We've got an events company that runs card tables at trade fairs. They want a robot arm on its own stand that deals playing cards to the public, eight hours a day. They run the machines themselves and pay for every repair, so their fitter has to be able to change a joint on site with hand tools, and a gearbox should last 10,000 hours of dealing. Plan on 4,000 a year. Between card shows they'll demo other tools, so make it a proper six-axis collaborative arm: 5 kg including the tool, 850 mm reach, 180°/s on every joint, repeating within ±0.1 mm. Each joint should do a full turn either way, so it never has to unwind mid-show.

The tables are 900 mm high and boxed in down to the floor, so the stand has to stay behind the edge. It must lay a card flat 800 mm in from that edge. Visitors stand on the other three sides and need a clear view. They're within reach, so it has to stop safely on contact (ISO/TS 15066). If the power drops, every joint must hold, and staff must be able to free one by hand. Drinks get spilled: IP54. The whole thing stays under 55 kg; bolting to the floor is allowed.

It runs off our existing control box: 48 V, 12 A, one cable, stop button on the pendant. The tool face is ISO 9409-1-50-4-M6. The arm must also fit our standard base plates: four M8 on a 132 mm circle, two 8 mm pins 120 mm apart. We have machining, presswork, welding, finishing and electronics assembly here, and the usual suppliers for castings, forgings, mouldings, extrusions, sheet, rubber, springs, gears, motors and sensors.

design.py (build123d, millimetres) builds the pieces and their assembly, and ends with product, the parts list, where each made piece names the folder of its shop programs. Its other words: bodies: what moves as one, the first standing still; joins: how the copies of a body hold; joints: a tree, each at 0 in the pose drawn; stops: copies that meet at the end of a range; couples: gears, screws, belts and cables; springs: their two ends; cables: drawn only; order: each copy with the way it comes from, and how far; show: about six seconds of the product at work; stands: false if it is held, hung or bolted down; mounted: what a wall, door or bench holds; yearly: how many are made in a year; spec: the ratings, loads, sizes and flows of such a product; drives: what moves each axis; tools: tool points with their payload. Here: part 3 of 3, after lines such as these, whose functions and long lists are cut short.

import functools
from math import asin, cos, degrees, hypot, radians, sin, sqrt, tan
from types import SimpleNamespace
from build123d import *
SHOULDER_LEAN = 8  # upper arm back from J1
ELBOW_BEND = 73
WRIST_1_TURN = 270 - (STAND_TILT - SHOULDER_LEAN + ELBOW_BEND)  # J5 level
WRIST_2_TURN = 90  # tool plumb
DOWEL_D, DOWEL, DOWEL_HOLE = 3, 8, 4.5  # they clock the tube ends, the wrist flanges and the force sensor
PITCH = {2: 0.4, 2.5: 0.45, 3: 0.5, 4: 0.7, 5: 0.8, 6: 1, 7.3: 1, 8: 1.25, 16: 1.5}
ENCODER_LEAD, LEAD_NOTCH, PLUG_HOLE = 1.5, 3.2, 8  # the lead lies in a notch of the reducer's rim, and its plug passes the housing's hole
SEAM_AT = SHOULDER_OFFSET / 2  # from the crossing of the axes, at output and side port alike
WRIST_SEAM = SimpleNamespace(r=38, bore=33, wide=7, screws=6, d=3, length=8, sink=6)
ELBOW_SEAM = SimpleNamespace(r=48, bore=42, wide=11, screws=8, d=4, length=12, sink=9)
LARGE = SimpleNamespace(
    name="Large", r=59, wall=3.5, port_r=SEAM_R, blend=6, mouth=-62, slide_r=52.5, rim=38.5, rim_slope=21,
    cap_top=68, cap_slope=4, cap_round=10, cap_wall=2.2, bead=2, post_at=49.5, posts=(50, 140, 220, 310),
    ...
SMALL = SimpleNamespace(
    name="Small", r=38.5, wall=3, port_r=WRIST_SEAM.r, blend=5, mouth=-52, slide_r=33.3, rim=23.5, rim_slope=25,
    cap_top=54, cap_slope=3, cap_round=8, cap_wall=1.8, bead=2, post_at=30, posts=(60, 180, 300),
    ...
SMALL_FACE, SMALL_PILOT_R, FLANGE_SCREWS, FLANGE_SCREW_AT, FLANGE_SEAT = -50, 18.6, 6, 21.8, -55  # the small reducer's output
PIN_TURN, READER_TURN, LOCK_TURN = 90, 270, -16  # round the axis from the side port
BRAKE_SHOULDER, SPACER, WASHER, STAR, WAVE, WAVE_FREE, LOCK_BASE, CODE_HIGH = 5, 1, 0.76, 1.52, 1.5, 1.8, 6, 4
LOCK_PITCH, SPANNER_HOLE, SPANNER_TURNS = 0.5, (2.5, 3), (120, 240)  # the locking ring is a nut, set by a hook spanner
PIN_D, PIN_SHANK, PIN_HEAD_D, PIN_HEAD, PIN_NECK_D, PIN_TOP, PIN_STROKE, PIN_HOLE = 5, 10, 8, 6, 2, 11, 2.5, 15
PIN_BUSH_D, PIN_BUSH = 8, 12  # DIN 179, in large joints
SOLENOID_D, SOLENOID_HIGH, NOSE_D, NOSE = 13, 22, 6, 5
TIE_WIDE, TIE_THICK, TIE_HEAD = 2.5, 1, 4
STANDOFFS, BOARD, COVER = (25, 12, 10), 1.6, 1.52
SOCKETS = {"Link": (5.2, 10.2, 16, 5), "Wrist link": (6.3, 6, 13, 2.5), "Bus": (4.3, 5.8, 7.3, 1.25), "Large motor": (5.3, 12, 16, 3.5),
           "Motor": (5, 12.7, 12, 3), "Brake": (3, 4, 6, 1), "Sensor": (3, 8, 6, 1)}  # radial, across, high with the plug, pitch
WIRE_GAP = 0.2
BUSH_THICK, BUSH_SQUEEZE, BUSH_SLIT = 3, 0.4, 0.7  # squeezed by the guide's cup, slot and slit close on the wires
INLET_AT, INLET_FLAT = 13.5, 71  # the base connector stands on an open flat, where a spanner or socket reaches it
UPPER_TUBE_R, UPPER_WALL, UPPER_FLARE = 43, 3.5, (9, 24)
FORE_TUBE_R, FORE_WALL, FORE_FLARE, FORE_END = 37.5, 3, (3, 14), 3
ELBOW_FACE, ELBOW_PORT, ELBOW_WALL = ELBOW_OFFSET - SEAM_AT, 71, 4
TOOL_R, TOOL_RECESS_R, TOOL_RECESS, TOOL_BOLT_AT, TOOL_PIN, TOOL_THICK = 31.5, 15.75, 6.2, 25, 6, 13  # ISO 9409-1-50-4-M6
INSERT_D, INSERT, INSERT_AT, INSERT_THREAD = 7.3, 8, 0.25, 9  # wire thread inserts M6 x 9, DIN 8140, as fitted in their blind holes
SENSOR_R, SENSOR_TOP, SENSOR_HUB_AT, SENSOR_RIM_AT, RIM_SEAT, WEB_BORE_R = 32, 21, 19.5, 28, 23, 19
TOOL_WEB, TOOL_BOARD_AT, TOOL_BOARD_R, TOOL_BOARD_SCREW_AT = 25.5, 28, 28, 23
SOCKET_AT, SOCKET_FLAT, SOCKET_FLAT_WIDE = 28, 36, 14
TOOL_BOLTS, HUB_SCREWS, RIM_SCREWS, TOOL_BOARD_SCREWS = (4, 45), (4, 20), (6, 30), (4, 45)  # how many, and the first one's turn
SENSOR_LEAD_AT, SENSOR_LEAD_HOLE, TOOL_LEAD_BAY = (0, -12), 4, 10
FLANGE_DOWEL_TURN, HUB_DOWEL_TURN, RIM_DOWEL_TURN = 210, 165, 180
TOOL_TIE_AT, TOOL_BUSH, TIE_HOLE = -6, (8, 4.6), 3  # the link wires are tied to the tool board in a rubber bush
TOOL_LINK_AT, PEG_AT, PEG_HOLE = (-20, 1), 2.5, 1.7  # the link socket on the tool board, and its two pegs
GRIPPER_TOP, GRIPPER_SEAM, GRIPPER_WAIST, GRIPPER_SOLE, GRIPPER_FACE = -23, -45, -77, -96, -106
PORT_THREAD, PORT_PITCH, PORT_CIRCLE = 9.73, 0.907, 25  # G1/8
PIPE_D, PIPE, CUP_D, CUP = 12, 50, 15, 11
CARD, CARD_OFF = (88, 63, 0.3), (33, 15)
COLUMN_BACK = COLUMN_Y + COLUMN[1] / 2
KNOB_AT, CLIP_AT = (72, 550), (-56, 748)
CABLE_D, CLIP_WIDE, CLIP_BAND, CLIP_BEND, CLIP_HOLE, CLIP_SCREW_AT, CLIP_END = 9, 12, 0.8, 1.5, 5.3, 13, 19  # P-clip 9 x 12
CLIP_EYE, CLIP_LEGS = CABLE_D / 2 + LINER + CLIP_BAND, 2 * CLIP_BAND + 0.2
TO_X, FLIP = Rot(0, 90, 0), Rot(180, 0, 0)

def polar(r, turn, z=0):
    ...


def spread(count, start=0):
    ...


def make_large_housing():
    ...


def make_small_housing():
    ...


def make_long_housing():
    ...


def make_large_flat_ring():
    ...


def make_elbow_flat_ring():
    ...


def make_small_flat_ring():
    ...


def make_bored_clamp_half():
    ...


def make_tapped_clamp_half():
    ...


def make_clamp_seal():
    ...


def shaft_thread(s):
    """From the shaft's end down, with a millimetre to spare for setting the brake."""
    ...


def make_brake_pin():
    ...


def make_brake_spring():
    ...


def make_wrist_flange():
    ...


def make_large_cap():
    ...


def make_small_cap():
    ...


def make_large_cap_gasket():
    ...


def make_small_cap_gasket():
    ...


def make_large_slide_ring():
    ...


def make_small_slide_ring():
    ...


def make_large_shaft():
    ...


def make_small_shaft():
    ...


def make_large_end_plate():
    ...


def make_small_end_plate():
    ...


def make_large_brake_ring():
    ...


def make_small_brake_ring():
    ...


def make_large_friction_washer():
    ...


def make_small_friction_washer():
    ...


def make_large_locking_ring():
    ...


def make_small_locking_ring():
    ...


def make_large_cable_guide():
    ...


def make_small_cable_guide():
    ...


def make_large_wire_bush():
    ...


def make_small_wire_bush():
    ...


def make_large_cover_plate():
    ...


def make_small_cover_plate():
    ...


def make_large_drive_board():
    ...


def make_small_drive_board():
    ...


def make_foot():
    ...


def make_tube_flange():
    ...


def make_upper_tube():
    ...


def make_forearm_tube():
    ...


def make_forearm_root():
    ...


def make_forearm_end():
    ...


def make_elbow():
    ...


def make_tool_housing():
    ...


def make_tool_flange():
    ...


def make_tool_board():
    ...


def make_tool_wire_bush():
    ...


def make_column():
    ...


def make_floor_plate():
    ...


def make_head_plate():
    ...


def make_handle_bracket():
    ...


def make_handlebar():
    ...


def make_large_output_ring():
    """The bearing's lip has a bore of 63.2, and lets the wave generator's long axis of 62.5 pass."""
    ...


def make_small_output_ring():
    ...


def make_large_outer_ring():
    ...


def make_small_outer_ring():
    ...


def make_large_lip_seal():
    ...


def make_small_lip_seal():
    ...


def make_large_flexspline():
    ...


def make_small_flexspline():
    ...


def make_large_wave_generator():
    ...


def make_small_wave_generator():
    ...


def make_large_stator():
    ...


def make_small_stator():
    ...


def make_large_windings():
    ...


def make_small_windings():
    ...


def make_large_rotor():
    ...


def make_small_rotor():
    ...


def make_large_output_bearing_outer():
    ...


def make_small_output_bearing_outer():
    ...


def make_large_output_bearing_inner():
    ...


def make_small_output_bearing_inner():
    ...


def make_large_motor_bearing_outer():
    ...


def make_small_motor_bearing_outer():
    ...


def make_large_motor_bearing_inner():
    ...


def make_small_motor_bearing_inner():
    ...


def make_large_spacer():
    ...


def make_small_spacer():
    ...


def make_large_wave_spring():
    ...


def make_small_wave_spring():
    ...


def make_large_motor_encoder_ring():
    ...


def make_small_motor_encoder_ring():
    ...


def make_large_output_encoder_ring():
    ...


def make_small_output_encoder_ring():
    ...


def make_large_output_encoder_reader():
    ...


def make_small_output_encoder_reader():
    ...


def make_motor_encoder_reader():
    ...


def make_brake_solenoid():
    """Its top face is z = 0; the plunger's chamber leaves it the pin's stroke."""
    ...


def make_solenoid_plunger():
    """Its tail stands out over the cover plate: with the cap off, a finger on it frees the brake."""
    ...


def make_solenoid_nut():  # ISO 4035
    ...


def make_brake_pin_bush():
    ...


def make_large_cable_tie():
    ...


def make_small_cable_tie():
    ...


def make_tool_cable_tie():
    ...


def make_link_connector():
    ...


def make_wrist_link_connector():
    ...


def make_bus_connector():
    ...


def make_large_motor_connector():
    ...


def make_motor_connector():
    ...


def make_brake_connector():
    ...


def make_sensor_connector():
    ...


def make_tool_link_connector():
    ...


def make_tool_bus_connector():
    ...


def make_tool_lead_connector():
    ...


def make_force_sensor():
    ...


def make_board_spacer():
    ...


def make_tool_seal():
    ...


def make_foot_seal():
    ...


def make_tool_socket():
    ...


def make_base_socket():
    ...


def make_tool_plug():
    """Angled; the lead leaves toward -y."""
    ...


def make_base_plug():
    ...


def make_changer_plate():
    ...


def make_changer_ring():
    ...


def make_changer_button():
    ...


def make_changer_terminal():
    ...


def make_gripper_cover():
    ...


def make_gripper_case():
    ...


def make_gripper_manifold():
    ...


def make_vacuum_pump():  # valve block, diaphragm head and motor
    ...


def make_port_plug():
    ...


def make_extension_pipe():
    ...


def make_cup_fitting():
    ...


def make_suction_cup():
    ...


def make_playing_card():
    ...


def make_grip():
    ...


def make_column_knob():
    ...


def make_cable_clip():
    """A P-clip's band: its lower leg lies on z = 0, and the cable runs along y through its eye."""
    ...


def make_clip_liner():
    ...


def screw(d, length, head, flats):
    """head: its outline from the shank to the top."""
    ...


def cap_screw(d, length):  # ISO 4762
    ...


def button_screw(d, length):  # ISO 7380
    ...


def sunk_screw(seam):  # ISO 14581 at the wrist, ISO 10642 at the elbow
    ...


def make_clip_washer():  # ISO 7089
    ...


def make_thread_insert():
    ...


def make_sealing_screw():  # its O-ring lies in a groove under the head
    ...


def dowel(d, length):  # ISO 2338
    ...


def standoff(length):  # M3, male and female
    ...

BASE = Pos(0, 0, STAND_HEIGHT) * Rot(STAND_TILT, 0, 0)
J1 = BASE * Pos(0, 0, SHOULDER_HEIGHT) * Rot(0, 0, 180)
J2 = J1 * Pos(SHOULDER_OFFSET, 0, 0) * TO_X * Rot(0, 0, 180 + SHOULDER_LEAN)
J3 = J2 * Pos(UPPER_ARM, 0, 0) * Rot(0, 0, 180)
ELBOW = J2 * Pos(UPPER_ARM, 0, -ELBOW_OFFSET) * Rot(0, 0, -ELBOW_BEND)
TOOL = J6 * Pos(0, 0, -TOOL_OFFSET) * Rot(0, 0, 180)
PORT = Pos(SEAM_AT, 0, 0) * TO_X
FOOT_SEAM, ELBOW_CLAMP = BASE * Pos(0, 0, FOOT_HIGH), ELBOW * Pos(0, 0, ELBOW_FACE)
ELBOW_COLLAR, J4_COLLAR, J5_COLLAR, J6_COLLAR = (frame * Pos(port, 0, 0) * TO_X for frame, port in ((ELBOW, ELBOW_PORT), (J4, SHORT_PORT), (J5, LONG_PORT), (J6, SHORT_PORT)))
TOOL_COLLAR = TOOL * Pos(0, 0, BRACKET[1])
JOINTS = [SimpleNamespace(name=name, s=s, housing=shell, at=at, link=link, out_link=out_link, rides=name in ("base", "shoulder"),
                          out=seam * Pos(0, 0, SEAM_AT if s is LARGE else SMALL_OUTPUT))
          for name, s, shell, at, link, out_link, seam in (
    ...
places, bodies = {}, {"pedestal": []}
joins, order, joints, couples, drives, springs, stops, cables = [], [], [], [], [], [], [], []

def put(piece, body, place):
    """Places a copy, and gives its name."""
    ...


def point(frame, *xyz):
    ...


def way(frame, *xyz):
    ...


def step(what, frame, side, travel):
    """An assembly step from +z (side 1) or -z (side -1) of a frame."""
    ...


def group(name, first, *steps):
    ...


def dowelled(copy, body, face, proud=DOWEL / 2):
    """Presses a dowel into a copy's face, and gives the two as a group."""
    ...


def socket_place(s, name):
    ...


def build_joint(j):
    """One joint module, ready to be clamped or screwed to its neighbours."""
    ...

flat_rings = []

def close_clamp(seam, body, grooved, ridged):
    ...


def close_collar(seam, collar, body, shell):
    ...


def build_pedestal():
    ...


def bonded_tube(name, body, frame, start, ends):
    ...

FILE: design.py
def build_tool_bracket():
    on = lambda piece, place=Pos(0, 0, 0): put(piece, "tool", TOOL * place)
    shell, flange, sensor, seal = on("Tool housing"), on("Tool flange"), on("Force sensor"), on("Tool seal", Pos(0, 0, 8.6))
    hub = [on("Screw M3x8", Pos(polar(SENSOR_HUB_AT, turn, SENSOR_TOP - 5))) for turn in spread(*HUB_SCREWS)]
    rim = [on("Screw M3x8", Pos(polar(SENSOR_RIM_AT, turn, RIM_SEAT))) for turn in spread(*RIM_SCREWS)]
    board, top = on("Tool board", Pos(0, 0, TOOL_BOARD_AT)), Pos(0, 0, TOOL_BOARD_AT + BOARD)
    sockets = [on(piece, top * place) for piece, place in TOOL_SOCKETS.items()]
    spacers = [on("Board spacer", Pos(polar(TOOL_BOARD_SCREW_AT, turn, TOOL_WEB))) for turn in spread(*TOOL_BOARD_SCREWS)]
    screws = [on("Screw M3x8", top * Pos(polar(TOOL_BOARD_SCREW_AT, turn))) for turn in spread(*TOOL_BOARD_SCREWS)]
    joins.extend([copy, board, "solder"] for copy in sockets)
    inserts = [on("Thread insert", Pos(polar(TOOL_BOLT_AT, turn, INSERT_AT))) for turn in spread(*TOOL_BOLTS)]
    pinned_flange = dowelled(flange, "tool", TOOL * Pos(polar(SENSOR_HUB_AT, HUB_DOWEL_TURN, TOOL_THICK)))
    pinned_shell = dowelled(shell, "tool", TOOL * Pos(polar(SENSOR_RIM_AT, RIM_DOWEL_TURN, SENSOR_TOP)) * FLIP)
    sensing = group("sensing flange", pinned_flange, step(inserts, TOOL, -1, 15), step(seal, TOOL, 1, 10), step(sensor, TOOL, 1, 15), step(hub, TOOL, 1, 20))
    bush = on("Tool wire bush", top * Pos(TOOL_TIE_AT - BUSH_THICK / 2, 0, TOOL_BUSH[1] / 2) * TO_X)
    tie = on("Tool cable tie", top * Pos(TOOL_TIE_AT, 0, (TOOL_BUSH[1] - BUSH_SQUEEZE - BOARD) / 2) * Rot(0, -90, 0))
    joins.extend([[tie, board, "tie"], [tie, bush, "tie"]])
    fitted_board = group("tool board", board, step(sockets, TOOL, 1, 10), step(bush, TOOL, 1, 10), {"put": [tie], "in_place": "tied"})
    return shell, flange, group("tool bracket", pinned_shell, step(sensing, TOOL, -1, 25), step(rim, TOOL, 1, 40), step(spacers, TOOL, 1, 30), step(fitted_board, TOOL, 1, 30), step(screws, TOOL, 1, 30),
                                step([on("Tool socket", TOOL_PLUG), on("Tool plug", TOOL_PLUG)], TOOL * TO_X, 1, 15))


def fit_gripper():
    on = lambda piece, place=Pos(0, 0, 0): put(piece, "tool", TOOL * place)
    pin, plate = on("Dowel 6x10", Pos(TOOL_BOLT_AT, 0, -4.5)), on("Changer plate")
    screws = [on("Screw M6x14", Pos(polar(TOOL_BOLT_AT, turn, -7)) * FLIP) for turn in spread(*TOOL_BOLTS)]
    gripper = [on("Changer ring"), on("Changer button"), on("Changer terminal", Rot(0, 0, TERMINAL_TURN)), *map(on, ("Gripper cover", "Gripper case", "Gripper manifold", "Vacuum pump"))]
    plugs = [on("Port plug", Pos(polar(PORT_CIRCLE, turn, GRIPPER_FACE)) * FLIP) for turn in spread(6)]
    pipe = on("Extension pipe", Pos(0, 0, GRIPPER_FACE))
    cup = [on(piece, Pos(0, 0, GRIPPER_FACE - PIPE)) for piece in ("Cup fitting", "Suction cup")]
    card = on("Playing card", Pos(*CARD_OFF, GRIPPER_FACE - PIPE - CUP))
    joins.extend([[pin, plate, "press"], [gripper[0], plate, "clamp"]])  # the changer's hook and sprung latch, which its button frees
    changer = group("changer", plate, step(pin, TOOL, 1, 15))
    order.extend(step(copy, TOOL, -1, 30) for copy in (changer, screws, gripper, plugs, pipe, cup, card))


TOOL_SOCKETS = {"Tool link connector": Pos(*TOOL_LINK_AT), "Tool bus connector": Pos(-21, -6.5), "Tool lead connector": Pos(16, 0), "Sensor connector": Pos(7, -13)}
TOOL_SOCKET = Pos(SOCKET_FLAT, 0, SOCKET_AT) * TO_X
TOOL_PLUG, TERMINAL_TURN = TOOL_SOCKET * Rot(0, 0, 15), 80
# No joint has a stop; the controller halts base, shoulder and elbow short of the table and the upper arm.
for joint, turned_by in zip(JOINTS, (0, 90 + SHOULDER_LEAN, -ELBOW_BEND, WRIST_1_TURN - 90, WRIST_2_TURN, 0)):
    joint.turned = turned_by  # from the controller's zero, where the arm lies stretched out square to J1

the_foot = build_pedestal()
base, shoulder, elbow, wrist_1, wrist_2, wrist_3 = JOINTS
order.append(step(build_joint(base), FOOT_SEAM, 1, 30))
close_clamp(FOOT_SEAM * Rot(0, 0, 180), "pedestal", the_foot, base.ring)
order.append(step(build_joint(shoulder), J1 * PORT, 1, 30))
close_clamp(J1 * PORT, "shoulder link", base.shell, shoulder.ring)
upper, upper_ends = bonded_tube("Upper tube", "upper arm", J2, SEAM_AT + UPPER_FLARE[1], [("Tube flange", J2 * PORT), ("Tube flange", J3 * PORT)])
order.append(step(upper, J2 * PORT, 1, 30))
close_clamp(J2 * PORT, "upper arm", shoulder.shell, upper_ends[0])
order.append(step(build_joint(elbow), J2 * PORT, 1, 30))
close_clamp(J3 * PORT, "upper arm", elbow.shell, upper_ends[1])
the_elbow = put("Elbow", "forearm", ELBOW)
order.append(step(the_elbow, ELBOW_CLAMP, -1, 30))
close_clamp(ELBOW_CLAMP, "forearm", the_elbow, elbow.ring)
fore, _ = bonded_tube("Forearm tube", "forearm", ELBOW, ELBOW_PORT + FORE_FLARE[1], [("Forearm root", ELBOW_COLLAR), ("Forearm end", J4_COLLAR)])
order.append(step(fore, ELBOW_COLLAR, 1, 30))
close_collar(ELBOW_SEAM, ELBOW_COLLAR, "forearm", the_elbow)
for joint, collar in ((wrist_1, J4_COLLAR), (wrist_2, J5_COLLAR), (wrist_3, J6_COLLAR)):
    order.append(step(build_joint(joint), collar, -1, 30))
    close_collar(WRIST_SEAM, collar, joint.link, joint.shell)
tool_shell, tool_face, tool_bracket = build_tool_bracket()
order.append(step(tool_bracket, TOOL_COLLAR, -1, 30))
close_collar(WRIST_SEAM, TOOL_COLLAR, "tool", tool_shell)
# Each link harness is made up and tested with its plugs on; they pass the cable guides and the boards' bays. With the seam a hand's width open, it is plugged
# and tied on the far side; its slack is drawn back up the shaft as the seam closes, and the slit bush goes round it. The order has no step for wires
order.extend(closing for joint in JOINTS for closing in joint.closing)
order.append({"put": flat_rings, "in_place": "opened"})  # each waits stretched on its housing while the seam is closed, and is then rolled over it
fit_gripper()

# ================================================================ wiring
# 48 V rail: from the control box (left out, with the mains, the rail's 12 A fuse and the braking resistor, which holds it under 51 V) by the robot cable
#   and the base connector to the three large drive boards, on a red and a black wire of AWG 16 with plugs for 15 A (30 A peak).
# 48 V wrist branch: from a slow 6.3 A fuse on the elbow's board to the three small drive boards and the tool board, on AWG 20 with latched plugs for 8 A.
#   The wrists at rated torque and full speed take 3 A, the tool 0.9 A behind a 2 A fuse of its own.
# RS-485 bus: a twisted pair of AWG 26 beside them with plugs of its own, drawn as one white wire
#   A link twists between the bush of its shaft and the tie beyond the seam, with 3 mm of slack where a full turn takes 1.
# Earth: the rail is extra-low voltage; the robot cable's screen earths foot and pedestal through the connector's shell and the foot's bolts.
# 12 V and 3.3 V rails: from step-down converters on each drive board (1 A and 0.2 A), for gate drivers and solenoid, and for both processors and encoders.
# 24 V rail: made on the tool board (1.5 A, through a fast 2 A fuse), for the tool socket and, by the tool lead, the gripper's pump and valves.
# Motors: the board's three-phase bridge, by the blue, green and yellow leads (at peak torque 15 A on AWG 16 in large joints, 5 A on AWG 20 in small ones).
#   They are bedded on the deck in silicone, 5 mm under the brake ring. Each phase's current is read both ways, in steps worth 0.17 N m (0.03) at the joint.
#   A large bridge loses 3.2 W at 10 A, which pours on both sides of the board, its planes and the brass standoffs lead to the housing.
# Brakes: the board's two switches in series, one for each processor, by the solenoid's two leads. Output encoders: the monitoring processor, by the grey lead.
# Motor encoders: the controlling processor; the reader is soldered under the board. Force sensor: the tool board's sensor socket, by its lead.
# Stop button: on the pendant of the control box, which slows the arm and then opens the 48 V contactors; all solenoids drop, and the pins catch.
LANES, BUS_LANE, BEND = {-1: "red plastic", 0: "black plastic", 1: "white plastic"}, 1, 7.5


def along(body, frame, *stations):
    return [[body, point(frame, *at), way(frame, *heading)] for at, heading in stations]


def arch(start, end, top):
    """Up from one point, over the top and down into the other."""
    run = Vector(end[0] - start[0], end[1] - start[1], 0)
    level, r = tuple(run.normalized()), min(run.length / 2, top - end[2])
    at = lambda d, z: (start[0] + level[0] * d, start[1] + level[1] * d, z)
    crown = [(at(r, top), level), (at(run.length - r, top), level)] if run.length > 2 * r + 1 else [(at(run.length / 2, top), level)]
    down = [(at(run.length, top - r), (0, 0, -1))] if top - r > end[2] + 1 else []
    return [(at(0, top - r), (0, 0, 1)), *crown, *down, (end, (0, 0, -1))]


def backward(run):
    return [[body, at, [-v for v in heading]] for body, at, heading in run[::-1]]


def plug_top(s, name, pole=0):
    """Where a wire enters a plug, so many pitches off its middle."""
    _, _, high, pitch = SOCKETS[s.sockets[name][1]]
    return tuple((socket_place(s, name) * Pos(0, -pole * pitch, high)).position)


def link_end(j, side, lane):
    if lane == BUS_LANE:
        return plug_top(j.s, side + " bus")
    return plug_top(j.s, "wrists" if j is elbow and side == "axis" else side, lane + 0.5)


def through_shaft(j, lane, y):
    """From the neighbour on the output, up the cable guide, to the board."""
    return along(j.link, j.at, ((0, y, j.s.deck), (0, 0, 1)), *arch((0, y), link_end(j, "axis", lane), plug_top(j.s, "axis")[2] + 9))


def through_port(j, lane, y):
    """From the side port, up behind the fence, to the board."""
    s = j.s
    return along(j.link, j.at, ((s.riser_at + BEND, y, 0), (-1, 0, 0)), ((s.riser_at, y, BEND), (0, 0, 1)), *arch((s.riser_at, y), link_end(j, "port", lane), plug_top(s, "port")[2] + 8))


for lane, colour in LANES.items():
    y, socket_z = lane * (LARGE.link_wire + WIRE_GAP), TOOL_BOARD_AT + BOARD + TOOL_BUSH[1] / 2
    in_foot = along("pedestal", BASE, ((0, INLET_FLAT - 20, INLET_AT + y), (0, -1, 0)), ((0, 25, INLET_AT + y), (0, -1, 0)), ((0, y, INLET_AT + 25), (0, 0, 1)), ((0, y, 50), (0, 0, 1)))
    for run in (in_foot + through_shaft(base, lane, -y),
                backward(through_port(base, lane, y)) + through_shaft(shoulder, lane, -y),
                backward(through_port(shoulder, lane, y)) + through_port(elbow, lane, -y)):
        cables.append({"d": LARGE.link_wire, "finish": colour, "through": run})
    y = lane * (SMALL.link_wire + WIRE_GAP)
    plug = (TOOL_SOCKETS["Tool bus connector"] * Pos(4.5, 0) if lane == BUS_LANE else TOOL_SOCKETS["Tool link connector"] * Pos(10, -y - 1)).position
    in_tool = along("tool", TOOL, ((0, -y, socket_z + 4.5), (0, 0, -1)), ((-4.5, -y, socket_z), (-1, 0, 0)), ((TOOL_TIE_AT - BUSH_THICK / 2, -y, socket_z), (-1, 0, 0)),
                    ((plug.X, plug.Y, socket_z), (-1, 0, 0)))
    in_elbow = along("forearm", ELBOW, ((0, y, 40), (0, 0, -1)), ((40, y, 0), (1, 0, 0)))
    for run in (backward(through_shaft(elbow, lane, -y)) + in_elbow + through_port(wrist_1, lane, y),
                backward(through_shaft(wrist_1, lane, -y)) + through_port(wrist_2, lane, y),
                backward(through_shaft(wrist_2, lane, y)) + through_port(wrist_3, lane, y),
                backward(through_shaft(wrist_3, lane, y)) + in_tool):
        cables.append({"d": SMALL.link_wire, "finish": colour, "through": run})

for joint in JOINTS:
    size, wire = joint.s, lambda d, finish, *stations: cables.append({"d": d, "finish": finish, "through": along(joint.link, joint.at, *stations)})
    bed, turn_r = size.deck + size.phase_wire / 2, 3.4 * size.phase_wire
    for colour, k in zip(("blue plastic", "green plastic", "yellow plastic"), (-1, 0, 1)):
        dx, dy, _ = polar(k * (size.phase_wire + WIRE_GAP), size.phase_turn + 90)
        beside = lambda r, z: tuple(Vector(polar(r, size.phase_turn, z)) + (dx, dy, 0))
        plug, outward = plug_top(size, "motor", -k), polar(1, size.phase_turn)
        wire(size.phase_wire, colour, (beside(size.stator_r - size.stator_rim - 1, bed), outward), (beside(size.riser_at - turn_r, bed), outward),
             (beside(size.riser_at, bed + turn_r), (0, 0, 1)), *arch(beside(size.riser_at, 0), plug, plug[2] + 7))
    plug = plug_top(size, "encoder")
    wire(ENCODER_LEAD, "grey plastic", (polar(size.riser_at, READER_TURN, size.ring_under), (0, 0, 1)), *arch(polar(size.riser_at, READER_TURN), plug, plug[2] + 5.5))
    for colour, dy in (("red plastic", -0.5), ("black plastic", 0.5)):
        plug = plug_top(size, "brake", dy)
        heading = Vector(plug[0], plug[1] - size.pin_at - dy).normalized()
        start = Vector(0, size.pin_at + dy, plug[2] + 3) + heading * (SOLENOID_D / 2)
        wire(0.8, colour, (tuple(start), tuple(heading)), (tuple(Vector(plug) - heading * 3 + (0, 0, 3)), tuple(heading)), (plug, (0, 0, -1)))

board_top = TOOL_BOARD_AT + BOARD
cables += [
    {"d": 1, "finish": "grey plastic", "through": along("tool", TOOL, ((*SENSOR_LEAD_AT, SENSOR_TOP - 0.5), (0, 0, 1)), *arch(SENSOR_LEAD_AT, (7, -13, board_top + 6), board_top + 9.4))},
    {"d": 2.5, "finish": "grey plastic", "through": along("tool", TOOL, ((20, 0, board_top + 2), (1, 0, 0)), ((SOCKET_FLAT - 4.5, 0, SOCKET_AT), (1, 0, 0)))},
    # the tool lead, round the neck to the changer's terminal
    {"d": 4.5, "finish": "black rubber", "through": along("tool", TOOL * TOOL_PLUG, ((0, -22, 14.5), (0, -1, 0))) + along("tool", TOOL,
        *((polar(r, turn, z), polar(1, turn - 90, fall)) for r, turn, z, fall in ((54, -55, 2, -0.7), (50, -90, -12, -0.1), (48, -135, -9, 0.05), (46, -180, -9, 0), (45, -225, -11, 0))))
        + along("tool", TOOL * Rot(0, 0, TERMINAL_TURN), ((44, 12, -11), (0, -1, 0)))},
    # the robot cable, down the column toward the control box
    {"d": CABLE_D, "finish": "black rubber", "through": along("pedestal", BASE, ((0, INLET_FLAT + 48, INLET_AT), (0, 1, 0))) + along("pedestal", Pos(0, 0, 0),
        ((-6, 108, 1007), (-0.4, 1, 0)), ((-34, 140, 962), (-0.2, 0, -1)), ((-46, 130, 880), (-0.1, -0.3, -1)), ((CLIP_AT[0], COLUMN_BACK + CLIP_EYE, CLIP_AT[1] + 8), (0, 0, -1)),
        ((CLIP_AT[0], COLUMN_BACK + CLIP_EYE, CLIP_AT[1] - 8), (0, 0, -1)), ((-95, 130, 470), (-0.15, 0.1, -1)), ((-120, 170, 90), (0, 0.2, -1)), ((-120, 260, 4.5), (0, 1, 0)))}]

# ================================================================ the list of pieces
GREY, CAP_BLUE, BRIGHT, STAND_GREY = "#8b8580 paint", "#aebfca plastic", "aluminium", "#8f8378 paint"
ALLOY, CASTING = "aluminium 6061-T6", "aluminium A356"  # only the large housings need T6; the other castings are sized to hold as cast
pieces = {}


def made(name, material, finish, **more):
    pieces[name] = {"folder": name.lower().replace(" ", "_"), "material": material, "finish": finish, **more}


def bought(name, sold_as, material, finish, grams, **more):
    pieces[name] = {"bought": sold_as, "material": material, "finish": finish, "grams": grams, **more}


def thread(male, d, start, end, pitch=None):
    return {"male": male, "d": d, "pitch": pitch or PITCH[d], "from": list(start), "to": list(end)}


def on_axis(male, d, start, end, pitch=None):
    return thread(male, d, (0, 0, start), (0, 0, end), pitch)


for name in ("Large housing", "Small housing", "Long housing", "Elbow"):
    made(name, CASTING + "-T6" if name == "Large housing" else CASTING, GREY)
for name in ("Foot", "Tube flange", "Upper tube", "Forearm tube", "Forearm root", "Forearm end", "Tool housing", "Tool flange", "Wrist flange"):
    made(name, ALLOY, BRIGHT)
for name in ("Bored clamp half", "Tapped clamp half"):  # cut cold from an extrusion, which keeps its temper: 170 MPa beside the screws, against a yield of 500
    made(name, "aluminium 7075-T6", BRIGHT)
for name in ("Floor plate", "Column", "Head plate", "Handle bracket", "Handlebar"):
    made(name, "mild steel S235", STAND_GREY)
for name in ("Large flat ring", "Elbow flat ring", "Small flat ring"):
    made(name, "rubber NBR", "black rubber")
made("Clamp seal", "foam", "black foam")
made("Brake pin", "alloy steel 42CrMo4", "steel")
made("Brake spring", "spring steel", "steel")
made("Tool board", "FR4", "green")
made("Tool wire bush", "rubber NBR", "black rubber")

for size, reducer, motor, grams in (
        (LARGE, "strain wave reducer, hat type 25, 101 to 1, 67 N m, 108 on average, 157 peak, 284 in a stop, with crossed roller bearing and encoder track, its rings to drawing", "frameless torque motor 70 x 18, bore 34, wound to order: 48 V, 1.25 N m at 10 A, 3.5 peak, 3100 rpm", (700, 130, 470, 130, 4, 161, 110, 140, 50, 29)),
        (SMALL, "strain wave reducer, hat type 14, 101 to 1, 7.8 N m, 11 on average, 28 peak, 54 in a stop, with crossed roller bearing and encoder track, its rings to drawing", "frameless torque motor 50 x 8, bore 19, wound to order: 48 V, 0.25 N m at 3.4 A, 0.7 peak, 5000 rpm", (185, 40, 140, 24, 1, 55, 43, 55, 7, 6))):
    n = size.name + " "
    made(n + "cap", "PC-ABS", CAP_BLUE)
    made(n + "cap gasket", "foam", "black foam")
    made(n + "slide ring", "acetal (POM)", "#d8d8d4 plastic")
    made(n + "shaft", "alloy steel 42CrMo4", "steel", threads=[on_axis(True, 2 * size.tail_r, *shaft_thread(size), LOCK_PITCH)])
    made(n + "end plate", ALLOY, BRIGHT)
    made(n + "brake ring", "spring steel", "blackened steel")
    made(n + "friction washer", "phosphor bronze", "bronze")
    made(n + "locking ring", ALLOY, BRIGHT, threads=[on_axis(False, 2 * size.tail_r, LOCK_BASE + CODE_HIGH, LOCK_BASE, LOCK_PITCH)])
    made(n + "cable guide", "acetal (POM)", "black plastic")
    made(n + "wire bush", "rubber NBR", "black rubber")
    made(n + "cover plate", "aluminium 5052-H32", BRIGHT)
    made(n + "drive board", "FR4", "green")
    reader_at = Rot(0, 0, READER_TURN) * Pos(size.bolt_at - 1, 0, size.ring_under)
    bought(n + "outer ring", reducer, "bearing steel", "grey steel", grams[0], threads=[thread(False, 2, point(reader_at, 0, y, 0), point(reader_at, 0, y, 5.5)) for y in (-5.5, 5.5)])
    bought(n + "flexspline", reducer, "alloy steel", "bright steel", grams[1])
    bought(n + "output ring", reducer, "alloy steel", "bright steel", grams[2])
    bought(n + "wave generator", reducer, "bearing steel", "steel", grams[3])
    bought(n + "lip seal", reducer, "nitrile rubber", "black rubber", grams[4])
    bought(n + "output encoder ring", reducer, "ferrite on steel", "dark grey", 3 * grams[4])
    bought(n + "stator", motor, "laminated silicon steel", "steel", grams[5])
    bought(n + "windings", motor, "copper, potted", "copper", grams[6])
    bought(n + "rotor", motor, "steel ring with neodymium magnets", "nickel", grams[7])
    for name, sizes, weight in (("output bearing ", size.low_bearing, grams[8]), ("motor bearing ", size.top_bearing, grams[9])):
        for part, share in (("inner", 0.4), ("outer", 0.6)):
            bought(n + name + part, "thin section ball bearing {} x {} x {}, sealed, C3".format(*sizes), "bearing steel", "ground steel", round(share * weight, 1))
    bought(n + "spacer", f"shim ring {2 * size.tail_r:g} x {2 * size.washer_r} x 1, steel, DIN 988", "steel strip, cold rolled", "steel", 5.3 if size is LARGE else 1.8)
    bought(n + "wave spring", f"wave spring washer {2 * size.tail_r:g} x {2 * size.washer_r} x {size.wave_thick}, {WAVE_FREE} high, {size.preload} N at {WAVE}", "spring steel", "bright steel", 3.1 if size is LARGE else 0.7, flexible=True)
    bought(n + "motor encoder ring", f"magnetic encoder ring {2 * size.code_r[1]}, axial, 64 poles", "ferrite on steel", "dark grey", 14 if size is LARGE else 7)
    bought(n + "output encoder reader", f"magnetic encoder reader for a ring of {2 * size.race_r + 4}, absolute 19 bit, 3.3 V", "glass-epoxy board, potted", "green", 2)
pieces["Small output ring"]["threads"] = [thread(False, 3, polar(FLANGE_SCREW_AT, turn, SMALL_FACE), polar(FLANGE_SCREW_AT, turn, SMALL_FACE + 7)) for turn in spread(FLANGE_SCREWS)]

SOLENOID = "tubular push solenoid actuator 12 V, 1.5 W held, 13 x 22, 2.5 mm stroke, through plunger, starts with 2.4 N on a pulse of 0.7 A, 4 N held"
GRIPPER = "electric vacuum gripper 100 x 100, 24 V 0.6 A, with pump, valves and the tool side of its quick changer"
bought("Motor encoder reader", "magnetic encoder reader module for board mounting, 16 bit, 3.3 V, gap 0.3 to 1.5", "epoxy", "black plastic", 0.4)
bought("Brake solenoid", SOLENOID, "steel and copper", "zinc steel", 17, threads=[on_axis(True, NOSE_D, 0, NOSE)])
bought("Solenoid plunger", SOLENOID, "steel", "bright steel", 2.7)
bought("Brake pin bush", f"drill bush DIN 179 A {PIN_D} x {PIN_BUSH}, hardened and ground", "hardened steel", "ground steel", 2.9)
for name in ("Large cable tie", "Small cable tie", "Tool cable tie"):
    bought(name, f"cable tie {TIE_WIDE} x 100, heat stabilised, cut short", "nylon", "black plastic", 0.15, flexible=True)
bought("Link connector", "board socket with keyed plug XT30U, 2 poles, 15 A, 30 A peak, solder cups for AWG 16", "nylon", "yellow plastic", 2)

bought("Wrist link connector", "board socket with latched plug Nano-Fit, 2 poles, 2.5 mm pitch, 8 A, crimps for AWG 20", "nylon", "white plastic", 0.6)
bought("Bus connector", "board socket with latched plug GH, 2 poles, 1.25 mm pitch, 1 A, crimps for AWG 26", "nylon", "white plastic", 0.2)
bought("Large motor connector", "board socket with keyed plug MR30, 3 poles, 15 A, 30 A peak, solder cups for AWG 16", "nylon", "yellow plastic", 2.6)
bought("Motor connector", "board socket with latched plug Micro-Fit, 3 poles, 3 mm pitch, 7 A, crimps for AWG 20", "nylon", "#e8e2c0 plastic", 1.3)
bought("Brake connector", "board socket with keyed plug, 2 poles, 1 mm pitch, 1 A", "nylon", "white plastic", 0.1)
bought("Sensor connector", "board socket with keyed plug, 6 poles, 1 mm pitch, 1 A", "nylon", "white plastic", 0.2)
bought("Tool link connector", "side-entry board socket with latched plug Nano-Fit, 2 poles, 2.5 mm pitch, 8 A, crimps for AWG 20", "nylon", "white plastic", 0.6)
bought("Tool bus connector", "side-entry board socket with latched plug GH, 2 poles, 1.25 mm pitch, 1 A, crimps for AWG 26", "nylon", "white plastic", 0.2)
bought("Tool lead connector", "side-entry board socket with latched plug GH, 10 poles, 1.25 mm pitch, 1 A a pole, supply on two poles each", "nylon", "white plastic", 0.6)
bought("Force sensor", "six-axis force and torque sensor 64 x 8, 50 N, 10 N m, 3.3 V", "stainless steel", "steel", 150,
       threads=[thread(False, 3, polar(SENSOR_RIM_AT, turn, SENSOR_TOP), polar(SENSOR_RIM_AT, turn, TOOL_THICK + 0.5)) for turn in spread(*RIM_SCREWS)])
bought("Board spacer", f"round spacer 3.2 x 6 x {TOOL_BOARD_AT - TOOL_WEB}, nylon", "nylon", "white plastic", 0.06)
bought("Tool socket", "circular connector M8, 8 pins, 30 V 1.5 A, IP67, sealed panel socket with angled plug", "brass", "nickel", 5, threads=[on_axis(True, 8, 0, -4.5, 0.5), on_axis(True, 8, 3, 7.5, 1)])
bought("Tool plug", pieces["Tool socket"]["bought"], "TPU", "#8fa9b5 plastic", 8, threads=[on_axis(False, 8, 3, 7.5, 1)])
bought("Base socket", "circular connector M16, 2 power and 2 bus pins, 60 V 16 A, IP67, screened, sealed panel socket with cable plug", "brass", "nickel", 25, threads=[on_axis(True, 16, 0, -20)])
bought("Base plug", pieces["Base socket"]["bought"], "brass", "nickel", 35)
bought("Changer plate", "tool quick changer 71, robot side, ISO 9409-1-50-4-M6, with spring clip", "aluminium", BRIGHT, 100)
bought("Changer ring", GRIPPER, "aluminium", "#0f5a6e paint", 110)
bought("Changer button", GRIPPER, "aluminium", BRIGHT, 1)
bought("Changer terminal", GRIPPER, "PA6", "black plastic", 7)
bought("Gripper cover", GRIPPER, "ABS", "black plastic", 35)
bought("Gripper case", GRIPPER, "aluminium", BRIGHT, 100)
bought("Gripper manifold", GRIPPER, "aluminium", "#9a9896 paint", 180, threads=[thread(False, PORT_THREAD, polar(r, turn, GRIPPER_FACE), polar(r, turn, GRIPPER_SOLE), PORT_PITCH) for r, turn in [(0, 0), *((PORT_CIRCLE, t) for t in spread(6))]])
bought("Vacuum pump", GRIPPER, "aluminium and steel", "dark grey", 380)
bought("Port plug", "blind screw G1/8, flat head, with seal", "aluminium", "steel", 2, threads=[on_axis(True, PORT_THREAD, 0, -6, PORT_PITCH)])
bought("Extension pipe", "suction cup extension pipe 50, G1/8 to M5, sealant on both threads", "aluminium", BRIGHT, 14, threads=[on_axis(True, PORT_THREAD, 0, 7, PORT_PITCH), on_axis(False, 5, -PIPE, 7 - PIPE)])
bought("Cup fitting", "vacuum suction cup 15 mm, flat, silicone, M5 male, 6 N", "brass", "nickel", 2.1, threads=[on_axis(True, 5, 0, 4.5)])
bought("Suction cup", pieces["Cup fitting"]["bought"], "silicone", "#e6dfc8 rubber", 0.5, flexible=True)
bought("Playing card", "playing card 88 x 63", "card", "white", 1.7, prop=True)
bought("Grip", "handlebar grip 22 x 86, closed", "rubber", "black rubber", 30)
bought("Column knob", "knurled knob 18, M5 x 5", "PA6 on steel", "black plastic", 5, threads=[on_axis(True, 5, 0, -5)])
bought("Cable clip", "P-clip 9 mm, band 12 wide, rubber-lined steel, M5", "zinc steel", "zinc steel", 5.2)
bought("Clip liner", pieces["Cable clip"]["bought"], "rubber", "black rubber", 1, flexible=True)
bought("Thread insert", "wire thread insert DIN 8140 M6 x 9", "stainless steel", "steel", 0.8, threads=[on_axis(True, INSERT_D, 0, INSERT), on_axis(False, 6, 0, INSERT)])
bought("Sealing screw", "button head sealing screw M3x6, T10, with a seal under the head and a nylon patch", "stainless steel", "steel", 0.5, threads=[on_axis(True, 3, 0, -6)])
for length in STANDOFFS:
    bought(f"Standoff M3x{length}", f"male-female hexagon standoff M3 x {length} + 6, 5.5 across flats, brass", "brass", "brass", round(0.223 * length, 1),
           threads=[on_axis(True, 3, -0.75, -6), on_axis(False, 3, length, length - 6)])
bought("Sunk screw M3x8", "countersunk screw ISO 14581 M3x8, T10, pre-coated", "steel", "zinc steel", 0.5, threads=[on_axis(True, 3, -1.5, -8)])
STANDARDS = {"Screw": "ISO4762", "Button screw": "ISO7380", "Sunk screw": "ISO10642", "Set screw": "ISO4026", "Dowel": "ISO2338"}
pieces.update({"Tool seal": {"bought": "ORING 60x2"}, "Foot seal": {"bought": "ORING 104x2"}, "Clip washer": {"bought": "ISO7089 M5"}, "Solenoid nut": {"bought": "ISO4035 M6"}})
for name in places:
    if name not in pieces:
        pieces[name] = {"bought": f"{STANDARDS[name.rpartition(' ')[0]]} {name.rpartition(' ')[2]}"}


def copies(name, piece):
    return [place * piece for place in places[name]]


if __name__ == "__main__":
    assembly = Compound(children=[
        *copies("Floor plate", make_floor_plate()),  # Floor plate
        *copies("Column", make_column()),  # Column
        *copies("Head plate", make_head_plate()),  # Head plate
        *copies("Handle bracket", make_handle_bracket()),  # Handle bracket
        *copies("Handlebar", make_handlebar()),  # Handlebar
        *copies("Grip", make_grip()),  # Grip
        *copies("Column knob", make_column_knob()),  # Column knob
        *copies("Cable clip", make_cable_clip()),  # Cable clip
        *copies("Clip liner", make_clip_liner()),  # Clip liner
        *copies("Clip washer", make_clip_washer()),  # Clip washer
        *copies("Button screw M5x8", button_screw(5, 8)),  # Button screw M5x8
        *copies("Dowel 8x16", dowel(8, 16)),  # Dowel 8x16
        *copies("Foot seal", make_foot_seal()),  # Foot seal
        *copies("Foot", make_foot()),  # Foot
        *copies("Screw M8x30", cap_screw(8, 30)),  # Screw M8x30
        *copies("Base socket", make_base_socket()),  # Base socket
        *copies("Base plug", make_base_plug()),  # Base plug
        *copies("Large outer ring", make_large_outer_ring()),  # Large outer ring
        *copies("Large flexspline", make_large_flexspline()),  # Large flexspline
        *copies("Large lip seal", make_large_lip_seal()),  # Large lip seal
        *copies("Large output ring", make_large_output_ring()),  # Large output ring
        *copies("Large wave generator", make_large_wave_generator()),  # Large wave generator
        *copies("Large shaft", make_large_shaft()),  # Large shaft
        *copies("Large rotor", make_large_rotor()),  # Large rotor
        *copies("Large end plate", make_large_end_plate()),  # Large end plate
        *copies("Large output bearing inner", make_large_output_bearing_inner()),  # Large output bearing inner
        *copies("Large output bearing outer", make_large_output_bearing_outer()),  # Large output bearing outer
        *copies("Large motor bearing inner", make_large_motor_bearing_inner()),  # Large motor bearing inner
        *copies("Large motor bearing outer", make_large_motor_bearing_outer()),  # Large motor bearing outer
        *copies("Large output encoder ring", make_large_output_encoder_ring()),  # Large output encoder ring
        *copies("Large output encoder reader", make_large_output_encoder_reader()),  # Large output encoder reader
        *copies("Screw M2x8", cap_screw(2, 8)),  # Screw M2x8
        *copies("Large housing", make_large_housing()),  # Large housing
        *copies("Large stator", make_large_stator()),  # Large stator
        *copies("Large windings", make_large_windings()),  # Large windings
        *copies("Screw M4x40", cap_screw(4, 40)),  # Screw M4x40
        *copies("Large slide ring", make_large_slide_ring()),  # Large slide ring
        *copies("Brake pin bush", make_brake_pin_bush()),  # Brake pin bush
        *copies("Large cable tie", make_large_cable_tie()),  # Large cable tie
        *copies("Brake spring", make_brake_spring()),  # Brake spring
        *copies("Brake pin", make_brake_pin()),  # Brake pin
        *copies("Large spacer", make_large_spacer()),  # Large spacer
        *copies("Large friction washer", make_large_friction_washer()),  # Large friction washer
        *copies("Large brake ring", make_large_brake_ring()),  # Large brake ring
        *copies("Large wave spring", make_large_wave_spring()),  # Large wave spring
        *copies("Large locking ring", make_large_locking_ring()),  # Large locking ring
        *copies("Large motor encoder ring", make_large_motor_encoder_ring()),  # Large motor encoder ring
        *copies("Set screw M3x4", screw(3, 4, [(1.5, 0)], 1.5)),  # Set screw M3x4
        *copies("Standoff M3x25", standoff(25)),  # Standoff M3x25
        *copies("Standoff M3x12", standoff(12)),  # Standoff M3x12
        *copies("Standoff M3x10", standoff(10)),  # Standoff M3x10
        *copies("Large drive board", make_large_drive_board()),  # Large drive board
        *copies("Link connector", make_link_connector()),  # Link connector
        *copies("Wrist link connector", make_wrist_link_connector()),  # Wrist link connector
        *copies("Bus connector", make_bus_connector()),  # Bus connector
        *copies("Large motor connector", make_large_motor_connector()),  # Large motor connector
        *copies("Brake connector", make_brake_connector()),  # Brake connector
        *copies("Motor connector", make_motor_connector()),  # Motor connector
        *copies("Sensor connector", make_sensor_connector()),  # Sensor connector
        *copies("Motor encoder reader", make_motor_encoder_reader()),  # Motor encoder reader
        *copies("Large cable guide", make_large_cable_guide()),  # Large cable guide
        *copies("Large cover plate", make_large_cover_plate()),  # Large cover plate
        *copies("Large wire bush", make_large_wire_bush()),  # Large wire bush
        *copies("Brake solenoid", make_brake_solenoid()),  # Brake solenoid
        *copies("Solenoid plunger", make_solenoid_plunger()),  # Solenoid plunger
        *copies("Solenoid nut", make_solenoid_nut()),  # Solenoid nut
        *copies("Large cap gasket", make_large_cap_gasket()),  # Large cap gasket
        *copies("Large cap", make_large_cap()),  # Large cap
        *copies("Sealing screw", make_sealing_screw()),  # Sealing screw
        *copies("Tapped clamp half", make_tapped_clamp_half()),  # Tapped clamp half
        *copies("Clamp seal", make_clamp_seal()),  # Clamp seal
        *copies("Bored clamp half", make_bored_clamp_half()),  # Bored clamp half
        *copies("Screw M5x16", cap_screw(5, 16)),  # Screw M5x16
        *copies("Large flat ring", make_large_flat_ring()),  # Large flat ring
        *copies("Upper tube", make_upper_tube()),  # Upper tube
        *copies("Tube flange", make_tube_flange()),  # Tube flange
        *copies("Elbow", make_elbow()),  # Elbow
        *copies("Forearm tube", make_forearm_tube()),  # Forearm tube
        *copies("Forearm root", make_forearm_root()),  # Forearm root
        *copies("Forearm end", make_forearm_end()),  # Forearm end
        *copies("Sunk screw M4x12", sunk_screw(ELBOW_SEAM)),  # Sunk screw M4x12
        *copies("Elbow flat ring", make_elbow_flat_ring()),  # Elbow flat ring
        *copies("Small outer ring", make_small_outer_ring()),  # Small outer ring
        *copies("Small flexspline", make_small_flexspline()),  # Small flexspline
        *copies("Small lip seal", make_small_lip_seal()),  # Small lip seal
        *copies("Small output ring", make_small_output_ring()),  # Small output ring
        *copies("Small wave generator", make_small_wave_generator()),  # Small wave generator
        *copies("Small shaft", make_small_shaft()),  # Small shaft
        *copies("Small rotor", make_small_rotor()),  # Small rotor
        *copies("Small end plate", make_small_end_plate()),  # Small end plate
        *copies("Small output bearing inner", make_small_output_bearing_inner()),  # Small output bearing inner
        *copies("Small output bearing outer", make_small_output_bearing_outer()),  # Small output bearing outer
        *copies("Small motor bearing inner", make_small_motor_bearing_inner()),  # Small motor bearing inner
        *copies("Small motor bearing outer", make_small_motor_bearing_outer()),  # Small motor bearing outer
        *copies("Small output encoder ring", make_small_output_encoder_ring()),  # Small output encoder ring
        *copies("Small output encoder reader", make_small_output_encoder_reader()),  # Small output encoder reader
        *copies("Small housing", make_small_housing()),  # Small housing
        *copies("Small stator", make_small_stator()),  # Small stator
        *copies("Small windings", make_small_windings()),  # Small windings
        *copies("Screw M3x25", cap_screw(3, 25)),  # Screw M3x25
        *copies("Small slide ring", make_small_slide_ring()),  # Small slide ring
        *copies("Small cable tie", make_small_cable_tie()),  # Small cable tie
        *copies("Dowel 3x8", dowel(DOWEL_D, DOWEL)),  # Dowel 3x8
        *copies("Wrist flange", make_wrist_flange()),  # Wrist flange
        *copies("Screw M3x10", cap_screw(3, 10)),  # Screw M3x10
        *copies("Small spacer", make_small_spacer()),  # Small spacer
        *copies("Small friction washer", make_small_friction_washer()),  # Small friction washer
        *copies("Small brake ring", make_small_brake_ring()),  # Small brake ring
        *copies("Small wave spring", make_small_wave_spring()),  # Small wave spring
        *copies("Small locking ring", make_small_locking_ring()),  # Small locking ring
        *copies("Small motor encoder ring", make_small_motor_encoder_ring()),  # Small motor encoder ring
        *copies("Small drive board", make_small_drive_board()),  # Small drive board
        *copies("Small cable guide", make_small_cable_guide()),  # Small cable guide
        *copies("Small cover plate", make_small_cover_plate()),  # Small cover plate
        *copies("Small wire bush", make_small_wire_bush()),  # Small wire bush
        *copies("Small cap gasket", make_small_cap_gasket()),  # Small cap gasket
        *copies("Small cap", make_small_cap()),  # Small cap
        *copies("Sunk screw M3x8", sunk_screw(WRIST_SEAM)),  # Sunk screw M3x8
        *copies("Small flat ring", make_small_flat_ring()),  # Small flat ring
        *copies("Long housing", make_long_housing()),  # Long housing
        *copies("Tool housing", make_tool_housing()),  # Tool housing
        *copies("Tool flange", make_tool_flange()),  # Tool flange
        *copies("Force sensor", make_force_sensor()),  # Force sensor
        *copies("Tool seal", make_tool_seal()),  # Tool seal
        *copies("Screw M3x8", cap_screw(3, 8)),  # Screw M3x8
        *copies("Tool board", make_tool_board()),  # Tool board
        *copies("Tool link connector", make_tool_link_connector()),  # Tool link connector
        *copies("Tool bus connector", make_tool_bus_connector()),  # Tool bus connector
        *copies("Tool wire bush", make_tool_wire_bush()),  # Tool wire bush
        *copies("Tool cable tie", make_tool_cable_tie()),  # Tool cable tie
        *copies("Tool lead connector", make_tool_lead_connector()),  # Tool lead connector
        *copies("Board spacer", make_board_spacer()),  # Board spacer
        *copies("Thread insert", make_thread_insert()),  # Thread insert
        *copies("Tool socket", make_tool_socket()),  # Tool socket
        *copies("Tool plug", make_tool_plug()),  # Tool plug
        *copies("Dowel 6x10", dowel(6, 10)),  # Dowel 6x10
        *copies("Changer plate", make_changer_plate()),  # Changer plate
        *copies("Screw M6x14", cap_screw(6, 14)),  # Screw M6x14
        *copies("Changer ring", make_changer_ring()),  # Changer ring
        *copies("Changer button", make_changer_button()),  # Changer button
        *copies("Changer terminal", make_changer_terminal()),  # Changer terminal
        *copies("Gripper cover", make_gripper_cover()),  # Gripper cover
        *copies("Gripper case", make_gripper_case()),  # Gripper case
        *copies("Gripper manifold", make_gripper_manifold()),  # Gripper manifold
        *copies("Vacuum pump", make_vacuum_pump()),  # Vacuum pump
        *copies("Port plug", make_port_plug()),  # Port plug
        *copies("Extension pipe", make_extension_pipe()),  # Extension pipe
        *copies("Cup fitting", make_cup_fitting()),  # Cup fitting
        *copies("Suction cup", make_suction_cup()),  # Suction cup
        *copies("Playing card", make_playing_card()),  # Playing card
    ])

product = {
    "name": "Collaborative robot arm demonstrator",
    "yearly": 4000,
    "pieces": pieces, "bodies": bodies, "joins": joins, "joints": joints, "stops": stops, "couples": couples, "springs": springs,
    "drives": drives, "cables": cables, "order": order,
    "tools": [{"on": tool_face, "at": point(TOOL, 0, 0, 0), "payload_kg": 5}],
    "show": [{"move": {"shoulder": -4, "elbow": -1, "wrist 1": -5}, "seconds": 1},  # the card is 3 mm over the table
             {"move": {"base": 15, "shoulder": 8, "elbow": 8, "wrist 1": 15, "wrist 2": 11, "wrist 3": 90}, "seconds": 1.4},
             {"move": {"base": 0, "shoulder": 25, "elbow": -10, "wrist 1": -60, "wrist 2": 0, "wrist 3": 185}, "seconds": 1.4},
             {"move": {"base": -35, "shoulder": -10, "elbow": 12, "wrist 1": -4, "wrist 2": -24, "wrist 3": -180}, "seconds": 2.2},
             {"move": {"base": 0, "shoulder": 0, "elbow": 0, "wrist 1": 0, "wrist 2": 0, "wrist 3": 0}, "seconds": 1.2}],
    "stands": False, "mounted": ["Floor plate-1"],  # by four M12 anchors, which belong to the floor and aren't drawn
    "spec": {"grams": 48600, "volts": 48, "watts": 570, "ip": 54, "loads": [{"on": tool_face, "newtons": 50, "way": [0, 0, -1]}], "mates": [["Tool flange-1", "PCD 50"], ["Foot-1", "PCD 132"]],
             "flows": [{"of": "air", "bar": -0.8, "in": point(TOOL, 0, 0, GRIPPER_FACE - PIPE - 6), "out": point(TOOL, 0, 0, GRIPPER_SOLE - 1), "bore": 2}]},
}
